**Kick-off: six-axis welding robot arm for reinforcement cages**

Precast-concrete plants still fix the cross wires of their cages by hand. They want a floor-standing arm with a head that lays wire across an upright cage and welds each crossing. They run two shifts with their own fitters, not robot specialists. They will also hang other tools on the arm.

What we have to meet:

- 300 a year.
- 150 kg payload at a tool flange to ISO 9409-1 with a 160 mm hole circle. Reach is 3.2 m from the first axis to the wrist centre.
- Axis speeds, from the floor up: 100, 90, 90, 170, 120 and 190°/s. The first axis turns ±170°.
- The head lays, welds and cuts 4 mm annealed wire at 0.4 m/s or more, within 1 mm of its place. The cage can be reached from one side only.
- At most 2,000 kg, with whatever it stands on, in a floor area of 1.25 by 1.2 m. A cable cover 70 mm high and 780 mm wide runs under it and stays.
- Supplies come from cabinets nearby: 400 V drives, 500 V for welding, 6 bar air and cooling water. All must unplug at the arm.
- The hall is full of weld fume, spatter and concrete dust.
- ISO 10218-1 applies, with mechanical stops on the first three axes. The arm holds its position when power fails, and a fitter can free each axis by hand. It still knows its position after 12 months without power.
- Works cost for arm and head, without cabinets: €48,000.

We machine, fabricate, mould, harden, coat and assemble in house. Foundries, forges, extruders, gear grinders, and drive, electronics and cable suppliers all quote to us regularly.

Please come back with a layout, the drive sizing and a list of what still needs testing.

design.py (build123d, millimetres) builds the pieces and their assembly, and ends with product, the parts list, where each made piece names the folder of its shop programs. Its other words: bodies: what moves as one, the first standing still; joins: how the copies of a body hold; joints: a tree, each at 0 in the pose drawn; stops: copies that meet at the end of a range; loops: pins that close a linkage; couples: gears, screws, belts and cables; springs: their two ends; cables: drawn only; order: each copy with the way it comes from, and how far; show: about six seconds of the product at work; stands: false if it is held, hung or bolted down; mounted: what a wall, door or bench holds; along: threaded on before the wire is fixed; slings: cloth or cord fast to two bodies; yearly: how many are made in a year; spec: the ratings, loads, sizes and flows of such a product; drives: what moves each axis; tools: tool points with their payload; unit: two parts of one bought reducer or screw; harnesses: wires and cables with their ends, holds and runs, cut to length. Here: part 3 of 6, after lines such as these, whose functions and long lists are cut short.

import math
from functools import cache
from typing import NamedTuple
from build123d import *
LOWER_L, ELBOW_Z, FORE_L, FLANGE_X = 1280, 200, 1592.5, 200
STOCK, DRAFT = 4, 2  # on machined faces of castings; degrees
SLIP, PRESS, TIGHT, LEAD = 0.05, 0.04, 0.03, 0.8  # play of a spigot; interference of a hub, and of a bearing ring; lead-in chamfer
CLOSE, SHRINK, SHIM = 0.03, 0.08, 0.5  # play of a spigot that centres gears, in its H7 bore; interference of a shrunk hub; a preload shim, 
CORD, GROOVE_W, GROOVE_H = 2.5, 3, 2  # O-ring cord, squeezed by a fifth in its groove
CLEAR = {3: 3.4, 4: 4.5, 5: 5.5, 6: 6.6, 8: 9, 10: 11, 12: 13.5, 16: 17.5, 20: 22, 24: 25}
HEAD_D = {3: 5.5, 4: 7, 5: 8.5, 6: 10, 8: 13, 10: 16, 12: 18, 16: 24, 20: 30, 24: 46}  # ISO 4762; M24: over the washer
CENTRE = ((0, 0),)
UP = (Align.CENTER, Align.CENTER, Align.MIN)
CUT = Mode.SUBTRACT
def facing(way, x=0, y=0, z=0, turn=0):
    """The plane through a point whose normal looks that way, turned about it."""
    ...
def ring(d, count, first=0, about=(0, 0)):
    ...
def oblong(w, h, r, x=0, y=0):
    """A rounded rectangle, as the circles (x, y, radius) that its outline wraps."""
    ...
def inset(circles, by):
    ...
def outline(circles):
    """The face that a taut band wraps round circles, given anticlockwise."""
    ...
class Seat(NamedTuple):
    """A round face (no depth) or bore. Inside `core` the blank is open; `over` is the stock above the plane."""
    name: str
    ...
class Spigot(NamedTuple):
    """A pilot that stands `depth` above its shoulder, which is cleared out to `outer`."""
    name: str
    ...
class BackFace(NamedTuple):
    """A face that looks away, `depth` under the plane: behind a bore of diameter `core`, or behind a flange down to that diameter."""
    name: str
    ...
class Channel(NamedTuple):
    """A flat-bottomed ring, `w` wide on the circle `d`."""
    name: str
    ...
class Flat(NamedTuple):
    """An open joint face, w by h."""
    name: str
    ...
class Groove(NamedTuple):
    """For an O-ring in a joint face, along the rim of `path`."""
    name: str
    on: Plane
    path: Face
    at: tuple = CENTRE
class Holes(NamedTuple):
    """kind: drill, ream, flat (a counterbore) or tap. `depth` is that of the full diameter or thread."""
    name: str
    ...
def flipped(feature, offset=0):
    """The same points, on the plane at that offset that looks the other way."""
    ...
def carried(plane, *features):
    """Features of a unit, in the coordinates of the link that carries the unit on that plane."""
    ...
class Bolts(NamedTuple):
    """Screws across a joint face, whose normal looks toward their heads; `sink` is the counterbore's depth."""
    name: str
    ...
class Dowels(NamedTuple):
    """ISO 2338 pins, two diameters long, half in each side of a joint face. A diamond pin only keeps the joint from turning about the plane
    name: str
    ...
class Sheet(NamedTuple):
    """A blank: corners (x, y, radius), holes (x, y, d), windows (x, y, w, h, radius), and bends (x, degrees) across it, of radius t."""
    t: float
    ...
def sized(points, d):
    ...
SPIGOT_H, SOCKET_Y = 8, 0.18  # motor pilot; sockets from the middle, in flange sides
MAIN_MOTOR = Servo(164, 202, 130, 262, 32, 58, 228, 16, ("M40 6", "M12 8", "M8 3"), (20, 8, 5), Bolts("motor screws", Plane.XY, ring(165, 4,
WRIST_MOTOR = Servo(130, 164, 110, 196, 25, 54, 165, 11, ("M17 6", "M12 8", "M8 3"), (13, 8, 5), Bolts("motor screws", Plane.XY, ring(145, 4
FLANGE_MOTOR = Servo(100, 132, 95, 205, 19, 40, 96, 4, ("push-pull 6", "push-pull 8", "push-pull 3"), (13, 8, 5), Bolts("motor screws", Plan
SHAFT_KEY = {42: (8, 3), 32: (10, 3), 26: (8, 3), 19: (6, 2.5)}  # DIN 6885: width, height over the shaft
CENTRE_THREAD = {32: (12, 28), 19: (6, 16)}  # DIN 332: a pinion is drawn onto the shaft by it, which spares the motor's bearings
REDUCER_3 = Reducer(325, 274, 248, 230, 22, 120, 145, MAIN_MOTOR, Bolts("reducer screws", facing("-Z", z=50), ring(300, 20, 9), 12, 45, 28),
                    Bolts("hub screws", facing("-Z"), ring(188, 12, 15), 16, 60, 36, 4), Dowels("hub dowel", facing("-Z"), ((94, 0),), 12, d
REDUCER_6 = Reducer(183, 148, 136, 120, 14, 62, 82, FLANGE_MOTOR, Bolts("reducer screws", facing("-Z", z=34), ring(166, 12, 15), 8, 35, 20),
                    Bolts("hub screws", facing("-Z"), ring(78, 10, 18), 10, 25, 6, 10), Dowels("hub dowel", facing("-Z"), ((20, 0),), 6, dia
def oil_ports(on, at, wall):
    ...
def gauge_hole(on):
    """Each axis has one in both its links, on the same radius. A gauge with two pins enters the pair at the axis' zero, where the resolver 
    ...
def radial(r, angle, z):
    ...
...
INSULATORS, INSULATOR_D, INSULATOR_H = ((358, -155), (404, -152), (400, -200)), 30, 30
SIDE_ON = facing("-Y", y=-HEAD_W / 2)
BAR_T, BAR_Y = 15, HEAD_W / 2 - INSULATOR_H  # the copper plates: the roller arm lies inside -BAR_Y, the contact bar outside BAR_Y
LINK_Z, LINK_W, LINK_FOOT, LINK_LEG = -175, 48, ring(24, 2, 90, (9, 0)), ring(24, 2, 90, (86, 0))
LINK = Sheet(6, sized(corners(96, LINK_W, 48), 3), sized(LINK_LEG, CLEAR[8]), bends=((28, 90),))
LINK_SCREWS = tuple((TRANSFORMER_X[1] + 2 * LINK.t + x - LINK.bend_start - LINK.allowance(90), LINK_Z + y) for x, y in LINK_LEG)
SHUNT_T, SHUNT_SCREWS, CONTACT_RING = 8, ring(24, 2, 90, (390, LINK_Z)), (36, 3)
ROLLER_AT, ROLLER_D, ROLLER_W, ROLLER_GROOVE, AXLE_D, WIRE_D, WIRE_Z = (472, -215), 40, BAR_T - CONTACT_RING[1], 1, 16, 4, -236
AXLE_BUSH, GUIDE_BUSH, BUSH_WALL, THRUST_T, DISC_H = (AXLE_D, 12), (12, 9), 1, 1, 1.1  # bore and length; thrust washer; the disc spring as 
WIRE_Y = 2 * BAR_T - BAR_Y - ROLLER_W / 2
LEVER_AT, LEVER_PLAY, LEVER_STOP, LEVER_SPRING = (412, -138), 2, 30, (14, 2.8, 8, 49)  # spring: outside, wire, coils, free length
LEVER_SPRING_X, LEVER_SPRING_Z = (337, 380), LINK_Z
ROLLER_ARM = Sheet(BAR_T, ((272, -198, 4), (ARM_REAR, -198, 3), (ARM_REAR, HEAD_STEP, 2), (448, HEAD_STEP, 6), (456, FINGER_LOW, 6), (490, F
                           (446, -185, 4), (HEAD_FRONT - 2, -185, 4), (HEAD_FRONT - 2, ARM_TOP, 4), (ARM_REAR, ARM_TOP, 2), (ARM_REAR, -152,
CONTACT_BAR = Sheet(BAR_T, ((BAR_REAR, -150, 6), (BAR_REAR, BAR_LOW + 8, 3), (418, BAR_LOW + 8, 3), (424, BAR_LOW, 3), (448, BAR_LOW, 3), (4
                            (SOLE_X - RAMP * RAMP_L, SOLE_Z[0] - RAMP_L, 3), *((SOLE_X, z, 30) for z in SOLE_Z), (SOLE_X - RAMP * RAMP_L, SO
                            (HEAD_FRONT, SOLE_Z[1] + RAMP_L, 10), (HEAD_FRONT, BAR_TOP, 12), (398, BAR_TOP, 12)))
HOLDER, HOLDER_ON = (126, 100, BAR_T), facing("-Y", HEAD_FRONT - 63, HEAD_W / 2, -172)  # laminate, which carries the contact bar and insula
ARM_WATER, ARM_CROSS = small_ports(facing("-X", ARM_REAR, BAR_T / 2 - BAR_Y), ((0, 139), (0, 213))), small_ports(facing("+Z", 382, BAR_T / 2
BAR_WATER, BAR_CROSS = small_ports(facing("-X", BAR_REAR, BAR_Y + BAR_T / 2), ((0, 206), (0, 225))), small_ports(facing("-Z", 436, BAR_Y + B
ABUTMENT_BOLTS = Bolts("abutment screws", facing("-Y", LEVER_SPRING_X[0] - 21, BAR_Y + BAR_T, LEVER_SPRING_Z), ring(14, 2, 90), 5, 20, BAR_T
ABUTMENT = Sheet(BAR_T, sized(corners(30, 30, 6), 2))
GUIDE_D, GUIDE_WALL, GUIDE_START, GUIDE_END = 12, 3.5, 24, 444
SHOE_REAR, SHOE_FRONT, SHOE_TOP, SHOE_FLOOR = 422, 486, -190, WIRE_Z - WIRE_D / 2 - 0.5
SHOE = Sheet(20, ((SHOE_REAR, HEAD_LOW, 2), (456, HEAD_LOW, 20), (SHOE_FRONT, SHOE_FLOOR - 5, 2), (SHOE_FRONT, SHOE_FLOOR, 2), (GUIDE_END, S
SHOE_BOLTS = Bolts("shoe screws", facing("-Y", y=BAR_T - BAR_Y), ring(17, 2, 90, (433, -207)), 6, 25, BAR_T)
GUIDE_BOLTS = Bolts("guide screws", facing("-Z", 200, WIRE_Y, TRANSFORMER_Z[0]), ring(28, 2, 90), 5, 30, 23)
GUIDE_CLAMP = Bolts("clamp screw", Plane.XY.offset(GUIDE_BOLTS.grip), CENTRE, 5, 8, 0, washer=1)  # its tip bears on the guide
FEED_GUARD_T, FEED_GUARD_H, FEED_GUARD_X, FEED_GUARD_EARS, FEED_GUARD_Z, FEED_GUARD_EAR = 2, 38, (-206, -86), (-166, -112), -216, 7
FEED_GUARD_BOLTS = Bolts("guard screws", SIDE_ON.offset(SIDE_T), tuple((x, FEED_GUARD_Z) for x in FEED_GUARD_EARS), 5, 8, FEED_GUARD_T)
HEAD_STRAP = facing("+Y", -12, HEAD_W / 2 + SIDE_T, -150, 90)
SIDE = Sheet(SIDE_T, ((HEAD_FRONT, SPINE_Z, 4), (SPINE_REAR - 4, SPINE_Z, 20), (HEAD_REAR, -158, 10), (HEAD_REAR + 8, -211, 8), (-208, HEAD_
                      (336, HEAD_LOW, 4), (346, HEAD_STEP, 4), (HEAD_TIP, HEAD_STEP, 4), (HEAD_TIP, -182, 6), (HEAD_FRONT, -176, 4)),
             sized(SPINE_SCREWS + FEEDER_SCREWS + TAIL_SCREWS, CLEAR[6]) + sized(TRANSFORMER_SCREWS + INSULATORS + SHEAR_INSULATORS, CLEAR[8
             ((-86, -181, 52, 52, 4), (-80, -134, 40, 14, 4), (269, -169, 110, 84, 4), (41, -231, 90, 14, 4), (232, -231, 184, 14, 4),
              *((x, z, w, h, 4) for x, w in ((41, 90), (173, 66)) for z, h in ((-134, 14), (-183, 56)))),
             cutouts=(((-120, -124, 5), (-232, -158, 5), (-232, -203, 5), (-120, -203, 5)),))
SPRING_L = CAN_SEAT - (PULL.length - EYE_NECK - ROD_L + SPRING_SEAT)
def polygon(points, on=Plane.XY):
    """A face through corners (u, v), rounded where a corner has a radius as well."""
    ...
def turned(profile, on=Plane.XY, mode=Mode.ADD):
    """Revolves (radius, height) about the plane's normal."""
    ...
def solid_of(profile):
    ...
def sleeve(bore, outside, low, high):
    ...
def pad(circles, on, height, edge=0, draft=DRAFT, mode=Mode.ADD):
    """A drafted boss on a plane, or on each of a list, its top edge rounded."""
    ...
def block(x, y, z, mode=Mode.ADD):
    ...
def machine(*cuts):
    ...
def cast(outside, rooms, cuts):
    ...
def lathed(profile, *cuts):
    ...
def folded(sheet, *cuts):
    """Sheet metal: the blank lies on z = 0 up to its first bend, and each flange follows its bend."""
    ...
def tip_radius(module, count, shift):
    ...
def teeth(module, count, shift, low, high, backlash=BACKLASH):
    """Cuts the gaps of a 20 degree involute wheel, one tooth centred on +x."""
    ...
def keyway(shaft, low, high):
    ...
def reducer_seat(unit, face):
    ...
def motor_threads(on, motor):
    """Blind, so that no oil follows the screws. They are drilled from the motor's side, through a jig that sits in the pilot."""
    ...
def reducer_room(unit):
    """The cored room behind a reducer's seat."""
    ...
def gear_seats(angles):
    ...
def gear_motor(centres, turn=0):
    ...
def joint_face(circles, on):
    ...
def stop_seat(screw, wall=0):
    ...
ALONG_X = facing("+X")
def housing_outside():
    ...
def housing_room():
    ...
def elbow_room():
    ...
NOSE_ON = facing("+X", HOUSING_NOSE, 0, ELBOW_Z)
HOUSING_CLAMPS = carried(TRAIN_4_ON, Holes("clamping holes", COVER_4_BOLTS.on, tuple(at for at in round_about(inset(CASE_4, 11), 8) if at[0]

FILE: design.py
HOUSING_CUTS = [Flat("deck face", facing("+Z", 12, 0, HOUSING_TOP, 90), 192, 200), HATCH_GROOVE, DECK_BOLTS.tapped(), HOOD_BOLTS.tapped(),
                *carried(TRAIN_4_ON, joint_face(CASE_4, COVER_4_BOLTS.on), Seat("rear bearing", facing("+Z", z=GEAR_FLOOR), REAR_TAPER[1] - TIGHT, REAR_TAPER[2] + SHIM + GEAR_FLOOR, 148, LEAD, 1),
                         *gear_seats(TRAIN_4_WAYS), COVER_4_BOLTS.tapped(), COVER_4_DOWELS.below()),
                Seat("room for the flange", NOSE_ON.offset(STOCK), 2 * NOSE_R + 8, core=2 * NOSE_R - 12, over=70),
                Seat("nose", NOSE_ON, 2 * NOSE_R + 6, core=FRONT_TAPER[1] - 2 * STOCK), Seat("seal bore", NOSE_ON, FRONT_SEAL[1], FRONT_SEAL[2] + 1, FRONT_TAPER[1] - 2 * STOCK, LEAD, 0.5),
                Seat("front bearing", NOSE_ON.offset(-FRONT_SEAL[2] - 1), FRONT_TAPER[1] - TIGHT, HOUSING_NOSE - FRONT_SEAL[2] - 1 - FRONT_BEARING_X, 172, LEAD, 0.5),
                *carried(AXIS_3_ON, Seat("flange room", REDUCER_3.case.on.offset(STOCK), 348, core=REDUCER_3.pilot - 12, over=STOP_SEAT - STOCK + 1), *reducer_seat(REDUCER_3, 348)),
                *stop_seat(STOP_3_BOLT, 18)]
HOUSING_JIG = [HOUSING_OIL, motor_threads(AXIS_3_ON.offset(REDUCER_3.motor_z), MAIN_MOTOR), *carried(TRAIN_4_ON, motor_threads(gear_motor(TRAIN_4), WRIST_MOTOR)),
               gauge_hole(facing("+X", DRUM_3[0][0] - 1, -104)), gauge_hole(facing("-Z", HOUSING_NOSE - 10, 0, ELBOW_Z - NOSE_R)),
               *carried(TRAIN_4_ON, *(Holes("spare holes", radial(CASE_4[0][2], angle, GEAR_JOINT - 24), CENTRE, 8, 10, "tap") for angle in (185, 215)))]


def make_arm_housing():
    return cast(housing_outside(), [housing_room(), elbow_room()], HOUSING_CLAMPS + HOUSING_CUTS + HOUSING_JIG)


# ======== Gear covers, in the coordinates of the gear train
def cover_flange(case):
    pad(case, facing("+Z", z=GEAR_JOINT - STOCK + 1), COVER_T + STOCK - 1, 2)


def cover_cuts(case, bolts, groove, angles=(), dowels=None):
    under = flipped(joint_face(case, bolts.on))
    cuts = [under, groove, bolts.clearance().from_behind(), bolts.counterbore()]
    if angles:
        cuts += [*cup_seats(under.on, angles, GEAR_HIGH + SMALL_TAPER[2] + SHIM - GEAR_JOINT, 0.5), dowels.above(COVER_T), dowels.slot()]
    return cuts


@cache
def gear_cover_outside():
    with BuildPart() as cover:
        cover_flange(CASE_4)
        pad(inset(CASE_4, 20), facing("+Z", z=GEAR_JOINT + COVER_T - 1), COVER_H - COVER_T + 1, 8, 15)
        pad(((0, 0, 62),), facing("+Z", z=GEAR_JOINT + COVER_H - 1), 9, 5, 15)
        turned(((102, COVER_T), (119, COVER_T), (116, 44, 4), (106, 44, 4)), COVER_4_BOLTS.on)  # collar that guards the cable's entry
    return cover.part


REAR_BOSS_ON = facing("+Z", z=GEAR_JOINT + COVER_H + 8)

GEAR_COVER_CUTS = [*cover_cuts(CASE_4, COVER_4_BOLTS, COVER_4_GROOVE, TRAIN_4_WAYS, COVER_4_DOWELS), COVER_4_OIL.from_behind(), flipped(Seat("tube bore", COVER_4_BOLTS.on, HOLLOW_D + 4, COVER_H + 9, over=0.5)),
                   flipped(Seat("seal bore", COVER_4_BOLTS.on, REAR_SEAL[1], REAR_SEAL[2] + 1, HOLLOW_D + 4, LEAD, 0.5))]


def make_gear_cover():
    return cast(gear_cover_outside(), [], GEAR_COVER_CUTS)


@cache
def wrist_cover_outside():
    crown = facing("+Z", z=GEAR_JOINT + COVER_H - 1)
    with BuildPart() as cover:
        cover_flange(CASE_5)
        pad(inset(CASE_5, 19), facing("+Z", z=GEAR_JOINT + COVER_T - 1), COVER_H - COVER_T + 1, 8, 25)
        pad(((0, 0, 68),), crown, 5, 2, 20)
        pad(((-290, 0, 54), (-345, 0, 50)), crown, 5, 2, 20)
    return cover.part


WRIST_COVER_CUTS = [*cover_cuts(CASE_5, COVER_5_BOLTS, COVER_5_GROOVE, TRAIN_5_WAYS, COVER_5_DOWELS), Holes("dimples", COVER_5_OIL.on, ((-203, 37), (-178, 0)), 24, 2, "flat"),
                    Holes("centre mark", COVER_5_OIL.on, ((-127, 0),), 12, 1.5, "flat"), Holes("fixing holes", COVER_5_OIL.on, ((-283, 15), (-246, 48)), 6, 9, "tap", over=STOCK + 0.5)]


def make_wrist_cover():
    return cast(wrist_cover_outside(), [], [*WRIST_COVER_CUTS, COVER_5_OIL])


@cache
def cable_cover_outside():
    with BuildPart() as cover:
        cover_flange(CABLE_CASE)
        pad(inset(CABLE_CASE, 18), facing("+Z", z=GEAR_JOINT + COVER_T - 1), COVER_H - COVER_T + 3, 8, 20)
    return cover.part


def cable_cover_room():
    with BuildPart() as room:
        pad(inset(CABLE_CASE, 22), facing("+Z", z=GEAR_JOINT - STOCK), COVER_H, 5, 20)
    return room.part


CABLE_COVER_CUTS = cover_cuts(CABLE_CASE, CABLE_COVER_BOLTS, CABLE_COVER_GROOVE)


def make_cable_cover():
    return cast(cable_cover_outside(), [cable_cover_room()], CABLE_COVER_CUTS)


# ======== Forearm tube and extension
def male_end(bolts, dowel, neck):
    """A flange with a pilot, its screws' heads behind it."""
    face = flipped(bolts).on
    return [Seat("pilot end", face.offset(FORE_PILOT_H - 1), 2 * FORE_FLANGE + 4, core=2 * FORE_BORE - 2), Spigot("pilot", face.offset(FORE_PILOT_H - 1), FORE_PILOT - SLIP, FORE_PILOT_H - 1, 2 * FORE_FLANGE + 4),
            BackFace("screw face", face, 2 * FORE_FLANGE + 4, 2 * neck + 1, FORE_GRIP, True), bolts.clearance().from_behind(), dowel.above()]


def female_end(bolts, dowel):
    return [Seat("flange face", bolts.on, 2 * FORE_FLANGE + 4, core=2 * FORE_BORE - 2), Seat("pilot", bolts.on, FORE_PILOT, FORE_PILOT_H, 2 * FORE_BORE - 2, LEAD, 0.5), bolts.tapped(), dowel.below()]


MALE_END, MALE_BACK = FORE_PILOT_H - 1 + STOCK, FORE_GRIP + 3  # as cast, from the joint face
WINDOW = tuple((side * (WINDOW_L - WINDOW_W) / 2, 0, WINDOW_W / 2) for side in (1, -1))


def tube_outside():
    a, b = JOINT_X[:2]
    with BuildPart() as tube:
        turned(solid_of(((FORE_FLANGE, a - MALE_END), (FORE_FLANGE, a + MALE_BACK - 1), (TUBE_R, a + MALE_BACK, 3), (TUBE_R, 570, 60), (EXTENSION_R, 630, 40), (EXTENSION_R, b - MALE_BACK, 6),
                         (FORE_FLANGE, b - MALE_BACK + 1), (FORE_FLANGE, b + MALE_END))), ALONG_X)
    return tube.part


def tube_room():
    a, b = JOINT_X[:2]
    with BuildPart() as room:
        turned(solid_of(((FORE_BORE, a - MALE_END - 1), (FORE_BORE, a + 20), (TUBE_R - FORE_WALL, a + 60), (TUBE_R - FORE_WALL, 566), (FORE_BORE, 636), (FORE_BORE, b + MALE_END + 1))), ALONG_X)
        pad(WINDOW, WINDOW_BOLTS.on.offset(-40), 42, draft=0)
    return room.part


TUBE_CUTS = [*male_end(FORE_BOLTS[0], FORE_DOWELS[0], TUBE_R), *male_end(FORE_BOLTS[1], FORE_DOWELS[1], TUBE_R)]
TUBE_JIG = [WINDOW_BOLTS.tapped(FORE_WALL + 1), *carried(ALONG_X, *(Holes("spare holes", radial(TUBE_R, angle, 545), CENTRE, 6, 6, "tap") for angle in (130, 180)))]


def make_forearm_tube():
    return cast(tube_outside(), [tube_room()], TUBE_CUTS + TUBE_JIG)


def extension_outside():
    a, b = JOINT_X[1:]
    with BuildPart() as tube:
        turned(solid_of(((FORE_FLANGE, a - STOCK), (FORE_FLANGE, a + 34, 8), (EXTENSION_R, a + 40, 10), (EXTENSION_R, 960, 80), (TUBE_R - 1, 1010, 40), (TUBE_R - 1, b - MALE_BACK, 3),
                         (FORE_FLANGE, b - MALE_BACK + 1), (FORE_FLANGE, b + MALE_END))), ALONG_X)
    return tube.part


def extension_room():
    with BuildPart() as room:
        turned(sleeve(0, 2 * FORE_BORE, JOINT_X[1] - STOCK - 1, JOINT_X[2] + MALE_END + 1), ALONG_X)
        pad(oblong(58, 40, 6, -9), FORE_STRAP.offset(-8), 8, mode=CUT)
    return room.part


EXTENSION_CUTS = [*female_end(FORE_BOLTS[1], FORE_DOWELS[1]), *male_end(FORE_BOLTS[2], FORE_DOWELS[2], TUBE_R)]
EXTENSION_JIG = [*carried(FORE_STRAP, FORE_STRAP_BOLTS.clearance()), PURGE_PORT]


def make_arm_extension():
    return cast(extension_outside(), [extension_room()], EXTENSION_CUTS + EXTENSION_JIG)


# ======== Wrist housing and tilt body
CHEEKS = ((TRAIN_5_ON, CASE_5), (CABLE_SIDE_ON, CABLE_CASE))
CHEEK_IN = FORK_Y - CABLE_SIDE_ON.origin.Y  # a cheek's inner face, in the gear train's coordinates


def neck(rows, wall):
    loft([facing("+X", x) * outline(inset(oblong(2 * w, 2 * h, r), wall)) for x, w, h, r in rows])


@cache
def wrist_outside():
    with BuildPart() as wrist:
        neck(NECK_ROWS, 0)
        pad(oblong(400, 2 * FORK_Y + 1, 24, FORK_X + 200), Plane.XY.offset(-200), 400, draft=0, mode=CUT)
        turned(solid_of(((FORE_FLANGE, WRIST_REAR - STOCK), (FORE_FLANGE, NECK_ROWS[0][0] + 2, 6), (100, NECK_ROWS[0][0] + 20))), ALONG_X)
        for on, case in CHEEKS:
            pad(inset(case, -2), on.offset(CHEEK_IN), GEAR_JOINT - CHEEK_IN + STOCK, draft=1.4)
        pad(oblong(40, 24, 6), SYNC_ON.offset(-6), 6, draft=20)
    return wrist.part


@cache
def wrist_room():
    motor_x, motor_y = TRAIN_5[2][0], TRAIN_5_ON.origin.Y - GEAR_MOTOR
    with BuildPart() as room:
        neck(NECK_ROWS, NECK_WALL)
        block((NECK_ROWS[0][0] + 2, FORK_X - NECK_WALL), (motor_y + 3, 122), (-200, 200), Mode.INTERSECT)
        turned(solid_of(((FORE_BORE, WRIST_REAR - STOCK - 1), (FORE_BORE, WRIST_REAR + 22), (90, NECK_ROWS[0][0] + 4))), ALONG_X)
        for on, case in CHEEKS:
            pad(inset(case, 23), on.offset(GEAR_FLOOR), GEAR_JOINT - GEAR_FLOOR + STOCK + 1, draft=0)
            pad(inset(case, 7), on.offset(GEAR_FLOOR), GEAR_JOINT - GEAR_FLOOR - CHEEK_RIM, 6, 0)
        pad(((motor_x + 40, 36, 36), (-345, 0, 76), (motor_x + 40, -36, 36)), CABLE_SIDE_ON.offset(-40), 40, draft=0)
        pad(((motor_x, 0, WRIST_MOTOR.spigot / 2 - STOCK),), TRAIN_5_ON.offset(GEAR_MOTOR - STOCK), 40, draft=0)
        for on, _ in CHEEKS:
            turned(sleeve(0, TILT_SEAL[1] - 2 * STOCK, CHEEK_IN - 1, 0), on)
    return room.part


def cheek_cuts(case, bolts):
    floor = facing("+Z", z=GEAR_FLOOR)
    return [joint_face(case, bolts.on), Seat("tilt bearing", floor, TILT_BEARING[1] + CLOSE, TILT_BEARING[2], TILT_SEAL[1] - 2 * STOCK, LEAD, 1),
            Seat("seal bore", floor.offset(-TILT_BEARING[2]), TILT_SEAL[1], 9, TILT_SEAL[1] - 2 * STOCK, 0.5, 0.5), bolts.tapped()]


WRIST_CLAMPS = [carried(on, Holes("clamping holes", FLOOR_PORTS.on, FLOOR_PORTS.at, FLOOR_PORTS.drill, GEAR_FLOOR - CHEEK_IN, through=True))[0] for on, _ in CHEEKS]
WRIST_JIG = [*WRIST_CLAMPS, *(strap_bolts(on).tapped() for on in WRIST_STRAPS)]
WRIST_CUTS = [*carried(TRAIN_5_ON, *cheek_cuts(CASE_5, COVER_5_BOLTS), *gear_seats(TRAIN_5_WAYS), COVER_5_DOWELS.below()), *carried(CABLE_SIDE_ON, *cheek_cuts(CABLE_CASE, CABLE_COVER_BOLTS)),
              *carried(facing("+Z", -FORE_L), *female_end(FORE_BOLTS[2], FORE_DOWELS[2]))]
WRIST_LAST = [*carried(TRAIN_5_ON, motor_threads(gear_motor(TRAIN_5), WRIST_MOTOR), FLOOR_PORTS), *carried(CABLE_SIDE_ON, FLOOR_PORTS), *carried(SYNC_ON, SYNC_BOLTS.tapped()),
              gauge_hole(facing("+Z", 0, FORK_Y + 12, CABLE_CASE[0][2] + 1))]


def make_wrist_housing():
    return cast(wrist_outside(), [wrist_room()], WRIST_JIG + WRIST_CUTS + WRIST_LAST)


TILT_FRONT = AXIS_6_ON.origin.X - REDUCER_6.seat


@cache
def tilt_outside():
    with BuildPart() as body:
        pad(CAP, facing("+X", TILT_REAR - STOCK), 190, 12, 0)
        turned(solid_of(((76, 70), (TILT_R, 92, 10), (TILT_R, TILT_FRONT + STOCK))), ALONG_X)
        for on, _ in CHEEKS:
            pad(((0, 0, 72),), on.offset(-TRUNNION_L - 24), 24 + TRUNNION_SINK + STOCK - 1)
    return body.part


def tilt_room():
    motor = AXIS_6_ON.offset(REDUCER_6.motor_z + 3)
    with BuildPart() as room:
        pad(oblong(116, 140, 28), motor, motor.origin.X - TILT_REAR + STOCK + 1, draft=0)
        turned(sleeve(0, FLANGE_MOTOR.corner + 8, 0, 12), motor)
        turned(reducer_room(REDUCER_6), AXIS_6_ON)
    return room.part


def trunnion_seat():
    face = DRIVEN_BOLTS.on.offset(TRUNNION_SINK)
    return [Seat("side face", face, 150), Seat("trunnion pilot", face, TILT_BEARING[0], TRUNNION_SINK, lead=LEAD, over=0.5), DRIVEN_BOLTS.tapped()]


TILT_CUTS = [*carried(AXIS_6_ON, *reducer_seat(REDUCER_6, 2 * TILT_R + 6)), joint_face(CAP, CAP_BOLTS.on), CAP_BOLTS.tapped(), *carried(TRAIN_5_ON, *trunnion_seat(), TRUNNION_GROOVE, TRUNNION_DOWEL.below()),
             *carried(CABLE_SIDE_ON, *trunnion_seat(), Seat("cable way", DRIVEN_BOLTS.on, HOLLOW_D + 4, 32, over=0.5))]
TILT_JIG = [motor_threads(AXIS_6_ON.offset(REDUCER_6.motor_z), FLANGE_MOTOR), gauge_hole(facing("+Z", 0, 28, -TILT_REAR)), gauge_hole(facing("+Y", TILT_FRONT - 12, TILT_R)),
            *carried(TILT_SYNC_ON, SYNC_BOLTS.tapped())]


def make_tilt_body():
    return cast(tilt_outside(), [tilt_room()], TILT_CUTS + TILT_JIG)


CAP_SCREWS = CAP_BOLTS._replace(on=Plane.XY)
CAP_GROOVE = Groove("seal groove", facing("-Z"), outline(oblong(131, 159, 39)))
CAP_CUTS = [flipped(joint_face(CAP, Plane.XY)), CAP_GROOVE, CAP_SCREWS.clearance().from_behind(), CAP_SCREWS.counterbore()]


def cap_outside():
    with BuildPart() as cap:
        pad(CAP, Plane.XY.offset(1 - STOCK), COVER_T + STOCK - 1, 2)
        pad(oblong(130, 160, 40), Plane.XY.offset(COVER_T - 1), CAP_H - COVER_T + 1, 16, 6)
    return cap.part


def cap_room():
    with BuildPart() as room:
        pad(oblong(120, 148, 34), Plane.XY.offset(-STOCK), CAP_H - 6 + STOCK, 10, 6)
    return room.part


def make_motor_cap():
    return cast(cap_outside(), [cap_room()], CAP_CUTS)


# ======== Turned pieces, each about z
def lead_in(r, z, way):
    """A shaft's end at z, chamfered; the shaft goes on that way."""
    return ((r - LEAD, z), (r, z + way * LEAD))[::way]


def bored(bore, low, high):
    """The inside of a hub, from its upper end down, chamfered at both."""
    r = bore / 2
    return ((r + LEAD, high), (r, high - LEAD), (r, low + LEAD), (r + LEAD, low))


SPINDLE_REAR = TRAIN_4_ON.origin.X
SPINDLE_CORE, SPINDLE_LAND = WHEEL_PILOT + 4, SPINDLE_REAR + WHEEL_PILOT_H + 4  # the cored bore opens out behind the wheel's turned pilot
SPINDLE_SHOULDER = FRONT_BEARING_X + FRONT_TAPER[2]
REAR_SEAT_R, FRONT_SEAT_R = (REAR_TAPER[0] + TIGHT) / 2, (FRONT_TAPER[0] + TIGHT) / 2
SPINDLE = (*bored(WHEEL_PILOT, SPINDLE_REAR, 0)[2:], *lead_in(REAR_SEAT_R, SPINDLE_REAR, 1), (REAR_SEAT_R, 66), (FRONT_SEAT_R, FRONT_BEARING_X), (FRONT_SEAT_R, SPINDLE_SHOULDER),
           *lead_in(FRONT_SEAL[0] / 2, SPINDLE_SHOULDER, 1), (FRONT_SEAL[0] / 2, HOUSING_NOSE + 3), *lead_in(FORE_FLANGE, HOUSING_NOSE + 3, 1), *lead_in(FORE_FLANGE, JOINT_X[0], -1),
           *bored(FORE_PILOT, 0, JOINT_X[0])[:2], (FORE_PILOT / 2, JOINT_X[0] - FORE_PILOT_H), (56, JOINT_X[0] - FORE_PILOT_H), (56, 104),
           (SPINDLE_CORE / 2, 44), (SPINDLE_CORE / 2, SPINDLE_LAND + 3), (WHEEL_PILOT / 2, SPINDLE_LAND))
WHEEL_4_ON = facing("-X", SPINDLE_REAR)
SPINDLE_HOLES = carried(Plane(ALONG_X.location.inverse()), FORE_BOLTS[0].tapped(JOINT_X[0] - HOUSING_NOSE - 3), FORE_DOWELS[0].below(), *carried(WHEEL_4_ON, WHEEL_BOLTS.tapped(), WHEEL_DOWEL.below()),
                        gauge_hole(facing("-Z", JOINT_X[0] - 11, 0, -FORE_FLANGE)))
TRUNNION_R, TRUNNION_SEAT_R, TRUNNION_SEAT_Z = (TILT_BEARING[0] - CLOSE) / 2, (TILT_BEARING[0] + TIGHT) / 2, GEAR_FLOOR - TILT_BEARING[2]
TRUNNION = (*lead_in(TRUNNION_R, -TRUNNION_L, 1), (TRUNNION_R, TRUNNION_SEAT_Z - 1), (TRUNNION_SEAT_R, TRUNNION_SEAT_Z), (TRUNNION_SEAT_R, GEAR_FLOOR + SHIM),
            (64, GEAR_FLOOR + SHIM), (64, 0), *bored(WHEEL_PILOT, 0, 0)[:2], (WHEEL_PILOT / 2, -WHEEL_PILOT_H - 1), (HOLLOW_D / 2 + 2, -WHEEL_PILOT_H - 4), *bored(HOLLOW_D + 4, -TRUNNION_L, 0)[2:])
TRUNNION_HOLES = [DRIVEN_BOLTS._replace(grip=TRUNNION_L).clearance(), TRUNNION_DOWEL.above(TRUNNION_L).from_behind()]
TUBE_4_D, TUBE_4_FRONT, TUBE_4_REAR = HOLLOW_D + PRESS, -196, 88  # the wheel and the rear seal sit on its ground end
TUBE_4 = ((28, TUBE_4_FRONT), *lead_in(29.7, TUBE_4_FRONT, 1), (29.7, 0), (TUBE_4_D / 2, 1), *lead_in(TUBE_4_D / 2, TUBE_4_REAR, -1), (28, TUBE_4_REAR), (26, TUBE_4_REAR - 6), (26, TUBE_4_FRONT + 6))
PIVOT_PIN = ((CLEAR[16] / 2, 0), *lead_in((ROD_D - SLIP) / 2, 0, 1), ((ROD_D - SLIP) / 2, PIVOT_L), (39, PIVOT_L), (39, PIVOT_L + 6), (36, PIVOT_L + 9), (13, PIVOT_L + 9), (13, PIVOT_BOLT.grip), (CLEAR[16] / 2, PIVOT_BOLT.grip))
EYE_MIDDLE, EAR_R, JOURNAL_R = EYE_PIN_ON.origin.Y - PIVOT_Y, (CLEVIS_BORE - CLOSE) / 2, (EYE_BEARING[0] - CLOSE) / 2
PIN_SHOULDER, PIN_END, PIN_SEAT = EYE_MIDDLE + EYE_BEARING[2] / 2, EYE_BOLT.on.origin.Z + 1, EYE_BOLT.on.origin.Z + EYE_BOLT.grip
SLEEVE_TOP, SLEEVE_END = PIN_SHOULDER - EYE_BEARING[2], EYE_MIDDLE - CLEVIS_GAP / 2 - CLEVIS_T + 1
CLEVIS_PIN = ((CLEAR[10] / 2, PIN_END), *lead_in(JOURNAL_R, PIN_END, 1), (JOURNAL_R, PIN_SHOULDER), *lead_in(EAR_R, PIN_SHOULDER, 1), (EAR_R, 0), (EYE_PIN_HEAD / 2, 0),
              *lead_in(EYE_PIN_HEAD / 2, EYE_PIN_BOLTS.grip, -1), (9, EYE_PIN_BOLTS.grip), (9, PIN_SEAT), (CLEAR[10] / 2, PIN_SEAT))
EYE_SPACER = solid_of((*lead_in(EAR_R, SLEEVE_END, 1), (EAR_R, SLEEVE_TOP - 13), (EAR_R - 0.5, SLEEVE_TOP - 11), *lead_in(EAR_R - 0.5, SLEEVE_TOP, -1),
                       (EYE_BEARING[0] / 2, SLEEVE_TOP), (EYE_BEARING[0] / 2, EYE_BOLT.on.origin.Z)))
EYE_SPACER_THREAD = EYE_BOLT.tapped(EYE_BOLT.on.origin.Z - SLEEVE_END)
# The rod's eye: z along the rod from the bearing's middle, y along the pin
STUD_END = -EYE_NECK - STUD_L
STUD = ((STUD_M / 2 - 1.5, STUD_END), (STUD_M / 2, STUD_END + 1.5), (STUD_M / 2, -EYE_NECK))
EYE_FACE, EYE_LAND = facing("-Y", y=-EYE_T / 2), (EYE_T - EYE_BEARING[2]) / 2
EYE_CUTS = [Seat("shoulder bore", EYE_FACE, EYE_SHOULDER, EYE_T + 0.5, over=0.5), Seat("bearing seat", EYE_FACE, EYE_BEARING[1] - TIGHT, EYE_T - EYE_LAND, 50, LEAD, 0.5),
            BackFace("circlip groove", EYE_FACE, EYE_CIRCLIP[0], EYE_SHOULDER + 2, EYE_LAND - EYE_CIRCLIP[2], width=EYE_CIRCLIP[2])]
WIPER = ((80, 0), (80, WIPER_T - 3), (77, WIPER_T), *bored(WIPER_SEAL[1], 0, WIPER_T)[:2], (WIPER_SEAL[1] / 2, WIPER_T - WIPER_SEAL[2]), (ROD_D / 2 + 0.5, WIPER_T - WIPER_SEAL[2]), (ROD_D / 2 + 0.5, 0))
WIPER_HOLES = WIPER_BOLTS._replace(on=Plane.XY).passage()
STOP_L = STOP_BOLT.grip + STOP_BOLT.sink
STOP_PIN = ((7, 0), *lead_in(STOP_D / 2, 0, 1), *lead_in(STOP_D / 2, STOP_L, -1), (10, STOP_L), (10, STOP_BOLT.grip), (7, STOP_BOLT.grip))
TOOL_FACE = AXIS_6_ON.origin.X - FLANGE_X
TOOL_FLANGE = solid_of(((TOOL_RECESS / 2, TOOL_FACE + TOOL_RECESS_H), *bored(TOOL_RECESS, TOOL_FACE, 0)[2:], *lead_in(TOOL_D / 2, TOOL_FACE, 1), (TOOL_D / 2, TOOL_FACE + 12), (TILT_R - 1, TOOL_FACE + TOOL_T),
                        *bored(REDUCER_6.carrier, 0, TOOL_FACE + TOOL_T)[:2], (REDUCER_6.carrier / 2, 0)))
TOOL_FLANGE_HOLES = [*REDUCER_6.output.passage(), REDUCER_6.dowel.above(),
                     *carried(facing("+Z", z=TOOL_FACE, turn=-90), ADAPTER_BOLTS._replace(at=TOOL_RING[1:]).tapped(TOOL_T), ADAPTER_DOWEL.below())]
TOOL_FLANGE_GAUGE = gauge_hole(radial(TOOL_D / 2, 0, TOOL_FACE + 6))
SENSOR_PILOT = 40
ADAPTER = (*lead_in(TOOL_D / 2, -ADAPTER_T, 1), *lead_in(TOOL_D / 2, 0, -1), ((TOOL_RECESS - SLIP) / 2, 0), *lead_in((TOOL_RECESS - SLIP) / 2, TOOL_RECESS_H - 1, -1),
           *bored(SENSOR_PILOT, -ADAPTER_T, TOOL_RECESS_H - 1))  # mates with ISO 9409-1-160
ADAPTER_HOLES = [*ADAPTER_BOLTS.passage(), ADAPTER_DOWEL.above(ADAPTER_T).from_behind(), SENSOR_BOLTS.tapped(), SENSOR_DOWEL.below()]
COUPLING = ((80, 0), (82, 2), (82, 16), (80, 18), (62, 18), *lead_in(62, COUPLING_T, -1), *bored(SENSOR_PILOT, 0, COUPLING_T))
COUPLING_HOLES = [Holes("coupling screws", facing("+Z", z=COUPLING_T), COUPLING_BOLTS.at, CLEAR[8], COUPLING_T, through=True), *carried(Plane.XY.offset(-SPINE_Z), COUPLING_DOWEL.above(), SPINE_DOWELS.below())]
ROLLER = (*lead_in(ROLLER_D / 2, 0, 1), *lead_in(ROLLER_D / 2, ROLLER_W, -1), *bored(AXLE_D + 2 * BUSH_WALL, 0, ROLLER_W))
AXLE_L = BAR_T + BUSH_WALL + THRUST_T + DISC_H
AXLE = solid_of((*lead_in((AXLE_D - SLIP) / 2, 0, 1), ((AXLE_D - SLIP) / 2, AXLE_L), (AXLE_D, AXLE_L), *lead_in(AXLE_D, AXLE_L + 4, -1)))
AXLE_HOLES = [Holes("axle screw", facing("+Z", z=AXLE_L + 4), CENTRE, 8, AXLE_L + 4, "tap", True)]
ROD_HOLES = [PISTON_BOLT.tapped(), Holes("eye stud", facing("+Z", z=ROD_L), CENTRE, STUD_M, STUD_L + 4, "tap", fine=STUD_PITCH)]


def make_spindle():
    return lathed(SPINDLE, *SPINDLE_HOLES)


def make_tilt_trunnion():
    return lathed(TRUNNION, *TRUNNION_HOLES)


def make_base_cable_tube():
    return lathed(TUBE_1)


def make_forearm_cable_tube():
    return lathed(TUBE_4)


def make_balancer_trunnion():
    return lathed(PIVOT_PIN)


def make_clevis_pin():
    return lathed(CLEVIS_PIN, EYE_PIN_BOLTS.clearance())


def make_eye_spacer():
    return lathed(EYE_SPACER, EYE_SPACER_THREAD)


def eye_outline(neck):
    with BuildSketch() as sketch:
        Circle(EYE_R)
        Rectangle(EYE_WAIST, neck, align=(Align.CENTER, Align.MAX))
        fillet(sketch.vertices().filter_by_position(Axis.Y, 1 - EYE_R, -1), 12)
    return sketch.sketch


def make_rod_eye():
    with BuildPart() as eye:
        extrude(EYE_FACE * eye_outline(EYE_NECK), -EYE_T)
        turned(solid_of(STUD))
        turned(sleeve(STUD_RELIEF[0], STUD_M + 1, -EYE_NECK - STUD_RELIEF[1], -EYE_NECK), mode=CUT)
        machine(*EYE_CUTS)
    return eye.part


def make_piston():
    return lathed(PISTON)


def make_piston_rod():
    return lathed(sleeve(0, ROD_D - SLIP, 0, ROD_L), *ROD_HOLES)


def make_wiper_ring():
    return lathed(WIPER, *WIPER_HOLES)


def make_stop_pin():
    return lathed(STOP_PIN)


def make_tool_flange():
    return lathed(TOOL_FLANGE, *TOOL_FLANGE_HOLES, TOOL_FLANGE_GAUGE)


def make_head_adapter():
    return lathed(ADAPTER, *ADAPTER_HOLES)


def make_head_coupling():
    return lathed(COUPLING, *COUPLING_HOLES)


def make_roller_electrode():
    with BuildPart() as roller:
        turned(ROLLER)
        with Locations((0, 0, ROLLER_W / 2)):
            Torus((ROLLER_D + WIRE_D) / 2 - ROLLER_GROOVE, WIRE_D / 2, mode=CUT)
    return roller.part


def make_electrode_axle():
    return lathed(AXLE, *AXLE_HOLES)


def coil(spring, length):
    return lathed(sleeve(spring[0] - 2 * spring[1], spring[0], 0, length))


def make_outer_spring():
    return coil(SPRINGS[0], SPRING_L)


def make_inner_spring():
    return coil(SPRINGS[1], SPRING_L)


def make_core_spring():
    return coil(SPRINGS[2], SPRING_L)


def make_contact_spring():
    return coil(LEVER_SPRING, LEVER_SPRING_X[1] - LEVER_SPRING_X[0])


BOOM_CAP = solid_of(((BOOM_D / 2 + 0.1, 0), *bored(BOOM_D + 0.2, -BOOM_CAP_L, 0)[2:], *lead_in(BOOM_CAP_D / 2, -BOOM_CAP_L, 1), (BOOM_CAP_D / 2, 12), (BOOM_CAP_D / 2 - 4, 16)))
BOOM_CAP_HOLE = BOOM_CAP_BOLT.tapped((BOOM_CAP_D - BOOM_D) / 2 + 1)
GUIDE_L, GUIDE_FUNNEL = GUIDE_END - GUIDE_START, Holes("funnel", facing("-Z"), CENTRE, GUIDE_D - 2, 1)


def make_cable_boom():
    return lathed(sleeve(BOOM_D - 2 * BOOM_WALL, BOOM_D, 0, BOOM_L))

def make_tube_plug():
    r = BOOM_D / 2 - BOOM_WALL
    return lathed(solid_of(((BOOM_D / 2, -3, 1.5), (BOOM_D / 2, 0), (r + 0.2, 0), (r + 0.2, 9), (r - 1, 12))))


def make_boom_cap():
    return lathed(BOOM_CAP, BOOM_CAP_HOLE)


def make_wire_guide():
    return lathed(sleeve(GUIDE_D - 2 * GUIDE_WALL, GUIDE_D, 0, GUIDE_L), GUIDE_FUNNEL)


# ======== Gears
def wheel_blank(stage, bore, width, low=0):
    r = tip_radius(stage[0], stage[2], -SHIFT)
    return ((r, 0), (r, width), *bored(bore, low, width))


def pinion_blank(*steps):
    """A shaft with a journal at each end, and between them (radius, up to z) in turn."""
    r, low, high, z, body = JOURNAL_D / 2, GEAR_LOW - SMALL_TAPER[3], GEAR_HIGH + SMALL_TAPER[3], GEAR_LOW, []
    for radius, end in steps:
        body, z = body + [(radius, z), (radius, end)], end
    return solid_of((*lead_in(r, low, 1), (r, GEAR_LOW), *body, (r, GEAR_HIGH), *lead_in(r, high, -1)))


FIRST_SEAT_D, SECOND_SEAT_D, OUTPUT_R = FIRST_SEAT + PRESS, SECOND_SEAT + SHRINK, (WHEEL_PILOT - CLOSE) / 2
WHEELS = [wheel_blank(STAGES[0], FIRST_SEAT, FIRST_W), wheel_blank(STAGES[1], SECOND_SEAT, SECOND_W),
          (*wheel_blank(STAGES[2], HOLLOW_D, OUTPUT_W, -WHEEL_PILOT_H), *lead_in(OUTPUT_R, -WHEEL_PILOT_H, 1), (OUTPUT_R, 0))]
SECOND_PINION = pinion_blank((FIRST_SEAT_D / 2, FIRST_Z + FIRST_W), (tip_radius(*STAGES[1][:2], SHIFT), GEAR_HIGH))
THIRD_PINION = pinion_blank((tip_radius(*STAGES[2][:2], SHIFT), SECOND_Z), (SECOND_SEAT_D / 2, GEAR_HIGH))
KEY_W, KEY_PROUD = SHAFT_KEY[FIRST_SEAT]
KEY_ON = [facing("+X", seat / 2 + KEY_PROUD - KEY_H, 0, z + width / 2, 90) for seat, z, width in ((SECOND_SEAT, SECOND_Z, SECOND_W), (FIRST_SEAT, FIRST_Z, FIRST_W))]
OUTPUT_HOLES = [WHEEL_GROOVE, Channel("room for the heads", Plane.XY.offset(OUTPUT_W), WHEEL_PCD, HEAD_D[WHEEL_BOLTS.m] + 2, OUTPUT_W - WHEEL_WEB),
                WHEEL_BOLTS.clearance(), WHEEL_DOWEL.above(WHEEL_WEB).from_behind()]


def keyed_wheel(number, seat, width, backlash):
    with BuildPart() as wheel:
        turned(WHEELS[number])
        keyway(seat, 0, width)
        teeth(STAGES[number][0], STAGES[number][2], -SHIFT, 0, width, backlash)
    return wheel.part


def make_first_wheel():
    return keyed_wheel(0, FIRST_SEAT, FIRST_W, BACKLASH)


def make_second_wheel():
    return keyed_wheel(1, SECOND_SEAT, SECOND_W, FINE_BACKLASH)


def make_output_wheel():
    with BuildPart() as wheel:
        turned(WHEELS[2])
        machine(*OUTPUT_HOLES)
        teeth(STAGES[2][0], STAGES[2][2], -SHIFT, 0, OUTPUT_W, FINE_BACKLASH)
    return wheel.part


def pinion_shaft(profile, stage, span, key_on):
    with BuildPart() as shaft:
        turned(profile)
        with BuildSketch(key_on):
            SlotOverall(KEY_L, KEY_W)
        extrude(amount=KEY_H, mode=CUT)
        teeth(*stage[:2], SHIFT, *span, FINE_BACKLASH)
    return shaft.part


def make_second_pinion():
    return pinion_shaft(SECOND_PINION, STAGES[1], (FIRST_Z + FIRST_W, GEAR_HIGH), KEY_ON[1])


def make_third_pinion():
    return pinion_shaft(THIRD_PINION, STAGES[2], (GEAR_LOW, SECOND_Z), KEY_ON[0])


def make_turning_pinion():
    with BuildPart() as pinion:
        turned(PINION_1)
        keyway(MAIN_MOTOR.shaft, 0, PINION_1[4][1])
        teeth(R1_MODULE, R1_PINION, 0, 0, R1_GEAR_W)
    return pinion.part


# ======== Sheet and plate
def tapped(sheet, name, at, m, fine=0):
    return Holes(name, Plane.XY.offset(sheet.t), at, m, sheet.t, "tap", True, fine=fine)


def drilled(sheet, name, at, d, kind="drill"):
    return Holes(name, Plane.XY.offset(sheet.t), at, d, sheet.t, kind, True)


def seen_from(plane, *features):
    """Features of a link, in the coordinates of a piece that lies on that plane."""
    return carried(Plane(plane.location.inverse()), *features)


def water_ways(ports, cross):
    depths = cross.on.origin.X - ports.on.origin.X, max(abs(cross.on.origin.Z + down) for _, down in ports.at)
    return [*(Holes("water ways", mouth.on, mouth.at, mouth.drill, depth + 2) for mouth, depth in zip((ports, cross), depths)), ports, cross]


STOP_AT = (LEVER_AT[0], LEVER_AT[1] - LEVER_STOP)
CONTACT_BAR_ON, ROLLER_ARM_ON, SHOE_ON = facing("-Y", y=BAR_Y + BAR_T), SHOE_BOLTS.on, SHOE_BOLTS.on.offset(-SHOE.t)
SPRING_PILOTS = [Dowels("spring pilot", facing(way, x, BAR_Y + BAR_T / 2, LEVER_SPRING_Z), CENTRE, 6) for way, x in zip(("+X", "-X"), LEVER_SPRING_X)]
LEVER_DOWEL = Dowels("stop pin", CONTACT_BAR_ON, (STOP_AT,), 8)
HOLDER_BOLTS = flipped(Bolts("holder screws", SIDE_ON, INSULATORS, 8, 20, SIDE_T), -HEAD_W)
SPINE_BOLTS = Bolts("side screws", SIDE_ON, SPINE_SCREWS, 6, 20, SIDE_T)
ARM_STRAP = STRAP._replace(holes=())
ARM_STRAP_HOLES = [drilled(STRAP, "clinch nuts", STRAP_HOLES, CLINCH_D)]
PANEL_HOLES = [*(bolts.tapped(PANEL.t) for bolts in HEAVY_BOLTS), tapped(PANEL, "signal socket", SIGNAL_AT, 25, 1.5), tapped(PANEL, "tool sockets", M12_AT, 16, 1.5),
               tapped(PANEL, "water unions", WATER_AT, WATER_UNION, 1.5), tapped(PANEL, "air unions", AIR_AT, AIR_UNION, 1.5)]
BAY_COVER_HOLES = [tapped(BAY_COVER, "standoffs and battery", STANDOFFS + flipped(BATTERY_BOLTS).at, 3), drilled(BAY_COVER, "buttons", BUTTONS_AT, BUTTON_M + 0.5)]
DECK_HOLES = seen_from(DECK_ON, *(strap_bolts(on).tapped(DECK.t) for on in DECK_STRAPS), DECK_EARTH.tapped(DECK.t),
                       HOOD_BOLTS._replace(grip=DECK.t).clearance(), *carried(POST_ON, POST_BOLTS.clearance().from_behind()))
SPINE_HOLES = carried(Plane.XY.offset(SPINE_T - SPINE_Z), SPINE_BOLTS.tapped(), flipped(SPINE_BOLTS, -HEAD_W).tapped(), SPINE_DOWELS.above(SPINE_T))
SIDE_HOLES = seen_from(SIDE_ON.offset(-HEAD_W - SIDE_T), strap_bolts(HEAD_STRAP).tapped(SIDE_T), flipped(FEED_GUARD_BOLTS, -HEAD_W - 2 * SIDE_T).tapped(SIDE_T))
LINK_HOLES = [drilled(LINK, "pad screws", LINK_FOOT, CLEAR[8])]
ROLLER_ARM_HOLES = [drilled(ROLLER_ARM, "insulator screws", INSULATORS, CLEAR[8]), tapped(ROLLER_ARM, "link screws", LINK_SCREWS, 8), drilled(ROLLER_ARM, "axle screw", (ROLLER_AT,), 8.2),
                    *seen_from(ROLLER_ARM_ON, SHOE_BOLTS.clearance(), *water_ways(ARM_WATER, ARM_CROSS))]
CONTACT_BAR_HOLES = [drilled(CONTACT_BAR, "pivot", (LEVER_AT,), AXLE_D + 2 * BUSH_WALL, "ream"), drilled(CONTACT_BAR, "stop", ((STOP_AT[0] + LEVER_PLAY / 2, STOP_AT[1]),), LEVER_DOWEL.d + LEVER_PLAY),
                     tapped(CONTACT_BAR, "shunt screws", SHUNT_SCREWS, 8), *seen_from(CONTACT_BAR_ON, SPRING_PILOTS[1].below(), *water_ways(BAR_WATER, BAR_CROSS))]
HOLDER_HOLES = seen_from(HOLDER_ON, HOLDER_BOLTS.tapped(BAR_T), ABUTMENT_BOLTS.tapped(BAR_T), LEVER_DOWEL.below())
LEVER_BOLT = flipped(Bolts("axle screw", CONTACT_BAR_ON, (LEVER_AT,), 8, 25, 6.5, BAR_T - 6.5))
HOLDER_CUTS = seen_from(HOLDER_ON, *LEVER_BOLT.passage())
ABUTMENT_HOLES = seen_from(ABUTMENT_BOLTS.on, *ABUTMENT_BOLTS.passage(), SPRING_PILOTS[0].below())
GUIDE_SEAT = Holes("guide bush", facing("-X", SHOE_REAR, WIRE_Y, WIRE_Z), CENTRE, GUIDE_D + 2 * BUSH_WALL, GUIDE_END - SHOE_REAR + 1)
SHOE_HOLES = seen_from(SHOE_ON, GUIDE_SEAT, SHOE_BOLTS.tapped())


def make_strap_bracket():
    return folded(STRAP)


def make_arm_bracket():
    return folded(ARM_STRAP, *ARM_STRAP_HOLES)


def make_coil_bracket():
    return folded(COIL_BRACKET)


def make_connector_panel():
    return folded(PANEL, *PANEL_HOLES)


def make_bay_cover():
    return folded(BAY_COVER, *BAY_COVER_HOLES)


def make_cable_deck():
    return folded(DECK, *DECK_HOLES)


def make_head_spine():
    return folded(SPINE, *SPINE_HOLES)


def feeder_guard_sheet():
    t, r, (rear, front) = FEED_GUARD_T, FEED_GUARD_EAR, FEED_GUARD_X
    allowance, top = Sheet(t, ()).allowance(90), FEED_GUARD_Z - HEAD_STEP
    bend = FEED_GUARD_H - 2 * t + allowance / 2
    span = 2 * bend + allowance + HEAD_W + 2 * (SIDE_T - t)
    edge = [(top, -rear, 3), *(p for x in FEED_GUARD_EARS for p in ((top, r - x, 2), (-r, r - x, r - 1), (-r, -r - x, r - 1), (top, -r - x, 2))), (top, -front, 3)]
    return Sheet(t, (*edge, *((span - u, v, corner) for u, v, corner in reversed(edge))), tuple((u, -x, CLEAR[5]) for u in (0, span) for x in FEED_GUARD_EARS), bends=((bend, 90), (span - bend, 90)))


def make_feeder_guard():
    return folded(feeder_guard_sheet())


def make_side_plate():
    return folded(SIDE, *SIDE_HOLES)


def make_current_link():
    return folded(LINK, *LINK_HOLES)


def make_roller_arm():
    return folded(ROLLER_ARM, *ROLLER_ARM_HOLES)


def make_wire_shoe():
    return folded(SHOE, *SHOE_HOLES)


def make_sync_plate():
    return folded(SYNC_PLATE)


def make_contact_bar():
    return folded(CONTACT_BAR, *CONTACT_BAR_HOLES)


def make_spring_abutment():
    return folded(ABUTMENT, *ABUTMENT_HOLES)


# ======== Sawn and moulded pieces, and the bare boards
PILLAR_HOLES = [bolts._replace(at=CENTRE).tapped() for bolts in (POST_BOLTS, BOOM_BOLTS)]
POST_PLATE_HOLE = tapped(POST_PLATE, "guide eye", CENTRE, 10)
BOOM_CLAMP_HOLES = Holes("clamp screws", facing("+Y", 0, CLAMP_H / 2, BOOM_CLAMP.t / 2), ring(PILLAR_SPAN, 2), CLEAR[6], CLAMP_H, through=True)
GUIDE_BLOCK = (25, 40, GUIDE_BOLTS.grip)
GUIDE_BLOCK_HOLES = [GUIDE_BOLTS._replace(on=Plane.XY).clearance(), Holes("guide", facing("+X", GUIDE_BLOCK[0] / 2, 0, TRANSFORMER_Z[0] - WIRE_Z), CENTRE, GUIDE_D + 0.2, GUIDE_BLOCK[0], through=True), GUIDE_CLAMP.tapped(8)]


def make_post_pillar():
    return lathed(sleeve(0, PILLAR_D, 0, PILLAR_H), *PILLAR_HOLES)


def make_post_plate():
    return folded(POST_PLATE, POST_PLATE_HOLE)


def make_boom_clamp():
    return folded(BOOM_CLAMP, BOOM_CLAMP_HOLES)


def make_guide_block():
    with BuildPart() as guide_block:
        Box(*GUIDE_BLOCK, align=UP)
        machine(*GUIDE_BLOCK_HOLES)
    return guide_block.part


def make_bar_holder():
    with BuildPart() as holder:
        Box(*HOLDER, align=UP)
        machine(*HOLDER_CUTS, *HOLDER_HOLES)
    return holder.part


def hood_outside():
    with BuildPart() as hood:
        pad(HOOD, Plane.XY, HOOD_H, HOOD_EDGE, HOOD_DRAFT)
    return hood.part


def hood_room():
    with BuildPart() as room:
        pad(inset(HOOD, HOOD_WALL), Plane.XY, HOOD_H - HOOD_WALL, HOOD_EDGE - HOOD_WALL, HOOD_DRAFT)
        for at in HOOD_BOLTS.at:
            turned(solid_of(((WELL_R + HOOD_WALL, 0), (WELL_R + HOOD_WALL + 1.5, HOOD_H))), facing("+Z", *at), CUT)
    return room.part


def hood_arch():
    side = ARCH_W / 2
    across = Plane((*tuple(DECK_STRAPS[2].origin)[:2], 0), x_dir=DECK_STRAPS[2].y_dir, z_dir=DECK_STRAPS[2].x_dir)
    with BuildPart() as arch:
        extrude(polygon(((-side, 0), (side, 0), (side - 3, ARCH_H, 20), (3 - side, ARCH_H, 20)), across), 200, both=True)
    return arch.part


def make_cable_hood():
    with BuildPart() as hood:
        add(hood_outside())
        add(hood_room(), mode=CUT)
        add(hood_arch(), mode=CUT)
        for at in HOOD_BOLTS.at:
            turned(solid_of(((SLEEVE_D / 2 + 0.2, 0), (SLEEVE_D / 2 + 0.2, HOOD_WALL), (WELL_R, HOOD_WALL), (WELL_R + 1.5, HOOD_H))), facing("+Z", *at), CUT)
    return hood.part


def make_window_cover():
    with BuildPart() as cover:
        turned(sleeve(2 * TUBE_R, 2 * (TUBE_R + WINDOW_T), -WINDOW_L, WINDOW_L), ALONG_X)
        with BuildSketch(facing("-Y")):
            SlotOverall(WINDOW_L + 4 * WINDOW_LAP, WINDOW_W + 2 * WINDOW_LAP)
        extrude(amount=2 * TUBE_R, mode=Mode.INTERSECT)
        machine(Holes("screws", facing("-Y", y=-TUBE_R - WINDOW_T), WINDOW_BOLTS.at, SLEEVE_D + 0.4, WINDOW_T + 1, through=True))
    return cover.part


def bare_board(size, holes=()):
    with BuildPart() as board:
        Box(*size, BOARD_T, align=UP)
        for x, y, d in sized(board_holes(size), BOARD_HOLE) + holes:
            with Locations((x, y)):
                Hole(d / 2)
    return board.part


def make_measuring_board():
    return bare_board(MEASURING_BOARD)


def make_brake_release_board():
    return bare_board(RELEASE_BOARD, sized((p for x, y in BUTTONS for p in ring(BUTTON_PINS, 2, 0, (x, -y))), PIN_HOLE))


# ======== Bought drives
def motor_bays(motor):
    """Radius, start and end of the rotor's magnets, the brake and the resolver."""
    return [(round(r * motor.side), round(a * motor.length), round(b * motor.length)) for r, a, b in ((0.27, 0.13, 0.58), (0.36, 0.66, 0.8), (0.17, 0.85, 0.93))]


def motor_sockets(motor):
    """The mouths of the power, the resolver and the brake socket."""
    aside = round(SOCKET_Y * motor.side)
    return [facing("+X", motor.side / 2 + motor.proud, y, motor.sockets + up) for y, up in ((aside, 0), (-aside, 0), (-4, 18))]


def ring_groove(d, z):
    turned(sleeve(d - 1.6 * CORD, d + 1, z - 0.65 * CORD, z + 0.65 * CORD), mode=CUT)


def make_motor_stator(motor):
    flange, box = motor.bolts.grip, motor.length - 70
    with BuildPart() as stator:
        with BuildSketch():
            Rectangle(motor.side, motor.side)
            Circle(motor.corner / 2, mode=Mode.INTERSECT)
        extrude(amount=flange)
        with BuildSketch(Plane.XY.offset(flange)) as waist:
            Rectangle(motor.side - 4, motor.side - 4)
            chamfer(waist.vertices(), motor.side // 5)
        extrude(amount=box - flange)
        pad(oblong(motor.side, motor.side, motor.side // 4), Plane.XY.offset(box), motor.length - box, 6, 0)
        turned(solid_of((*lead_in((motor.spigot - CLOSE) / 2, -SPIGOT_H, 1), ((motor.spigot - CLOSE) / 2, 0))))
        ring_groove(motor.spigot, -SPIGOT_H / 2)
        for on, r in zip(motor_sockets(motor), motor.mouths):
            turned(solid_of(((r, -motor.proud - 4), (r, 0), (r - 2, 0), (r - 2, -3))), on)
        turned(sleeve(0, motor.shaft + 0.1, -SPIGOT_H, motor_bays(motor)[2][2] + 1), mode=CUT)
        for (r, low, high), gap in zip(motor_bays(motor), (0.2, 0, 0)):
            turned(sleeve(0, 2 * (r + gap), low - gap, high + gap), mode=CUT)
        machine(motor.bolts.clearance())
        with BuildSketch(Plane.XY.offset(flange)), PolarLocations(math.hypot(*motor.bolts.at[0]) + 20, 4, 45):  # flutes for the driver
            SlotCenterToCenter(40, 2 * HEAD_D[motor.bolts.m])
        extrude(amount=motor.length, mode=CUT)
    return stator.part


def make_motor_rotor(motor):
    (r, low, high), _, (_, _, end) = motor_bays(motor)
    with BuildPart() as rotor:
        turned(solid_of((*lead_in(motor.shaft / 2, -motor.reach, 1), (motor.shaft / 2, low), (r, low), (r, high), (motor.shaft / 2, high), (motor.shaft / 2, end))))
        if motor.shaft in SHAFT_KEY:
            width, proud = SHAFT_KEY[motor.shaft]
            block((0, motor.shaft / 2 + proud), (-width / 2, width / 2), (4 - motor.reach, -0.4 * motor.reach))
            machine(Holes("centre thread", facing("-Z", z=-motor.reach), CENTRE, *CENTRE_THREAD[motor.shaft], "tap"))
        else:
            turned(sleeve(0, 2 * tip_radius(*STAGES[0][:2], SHIFT), -motor.reach, FIRST_W + 4 - motor.reach))
            teeth(*STAGES[0][:2], SHIFT, -motor.reach, FIRST_W + 4 - motor.reach)
    return rotor.part


def make_motor_brake(motor):
    r, low, high = motor_bays(motor)[1]
    return lathed(sleeve(motor.shaft + 0.4, 2 * r, low, high))


def make_motor_resolver(motor):
    r, low, high = motor_bays(motor)[2]
    return lathed(sleeve(motor.shaft + 0.6, 2 * r, low, high))


def make_o_ring(seat):
    with BuildPart() as o_ring:
        Torus(seat / 2 - 0.3 * CORD, CORD / 2)
    return o_ring.part


def make_face_seal(groove):
    rim = groove.path.outer_wire()
    with BuildPart() as seal:
        with BuildSketch(Plane(rim @ 0, z_dir=rim % 0)) as cord:
            Circle(CORD / 2)
        sweep(cord.sketch, rim)
    return seal.part


def races(r, low, high, gap=0):
    """Where case and carrier meet, from below upward: two angular-contact races with the pin ring between them."""
    a, b = low + 0.25 * (high - low), high - 0.25 * (high - low)
    return ((r + gap, a), (r + gap - 6, a + 6), (r + gap - 6, b - 6), (r + gap, b))


def make_reducer_case(unit):
    r, pilot = unit.carrier / 2, (unit.pilot - CLOSE) / 2
    with BuildPart() as case:
        turned(((r + SLIP, 10), (pilot - 1, 10), (pilot - 1, unit.neck), (unit.od / 2, unit.neck), (unit.od / 2, unit.seat), (pilot, unit.seat), *lead_in(pilot, unit.step, -1),
                (unit.back / 2, unit.step), (unit.back / 2, unit.length), (r + SLIP, unit.length), *races(r, 0, unit.length, SLIP)[::-1]))
        ring_groove(unit.pilot, unit.seat + 6)
        machine(unit.case.clearance())
    return case.part


def make_reducer_carrier(unit):
    r, bore = (unit.carrier - SLIP) / 2, unit.motor.shaft / 2 + 8.05
    return lathed(solid_of((*lead_in(r, 0, 1), *races(r, 0, unit.length), (r, unit.length), (bore, unit.length), (bore, unit.seat - 4.2))), unit.output.tapped(), unit.dowel.below())


def make_reducer_input(unit):
    r, top, floor = unit.motor.shaft / 2, unit.motor_z - SPIGOT_H - 3, unit.motor_z - unit.motor.reach
    with BuildPart() as gear:
        turned(solid_of(((r + 8, unit.seat - 4), (r + 8, top), (r, top), (r, floor))))
        keyway(unit.motor.shaft, floor, top)
    return gear.part


R1_DRAIN = oil_ports(facing("-Y", y=-R1_OD / 2, z=216), CENTRE, 16)


def make_turntable_case():
    r, pilot, inner, outer = R1_CARRIER / 2, (R1_PILOT - SLIP) / 2, R1_SEAL / 2 - 1.5, R1_SEAL / 2 + SEAL_W
    groove = ((outer + 3, R1_TOP), (outer + 3, R1_TOP + 3), (outer, R1_TOP + 3), (outer, SEAL_Z), (inner, SEAL_Z), (inner, R1_TOP + 3))
    return lathed(((r + SLIP, R1_LOW), *lead_in(pilot, R1_LOW, 1), (pilot, BASE_H), (R1_OD / 2, BASE_H), (R1_OD / 2, R1_TOP, 2), *groove,
                   (r + SLIP, R1_TOP + 3), *races(r, R1_LOW, R1_TOP, SLIP)[::-1]),
                  R1_CASE_BOLTS.tapped(), R1_DRAIN)
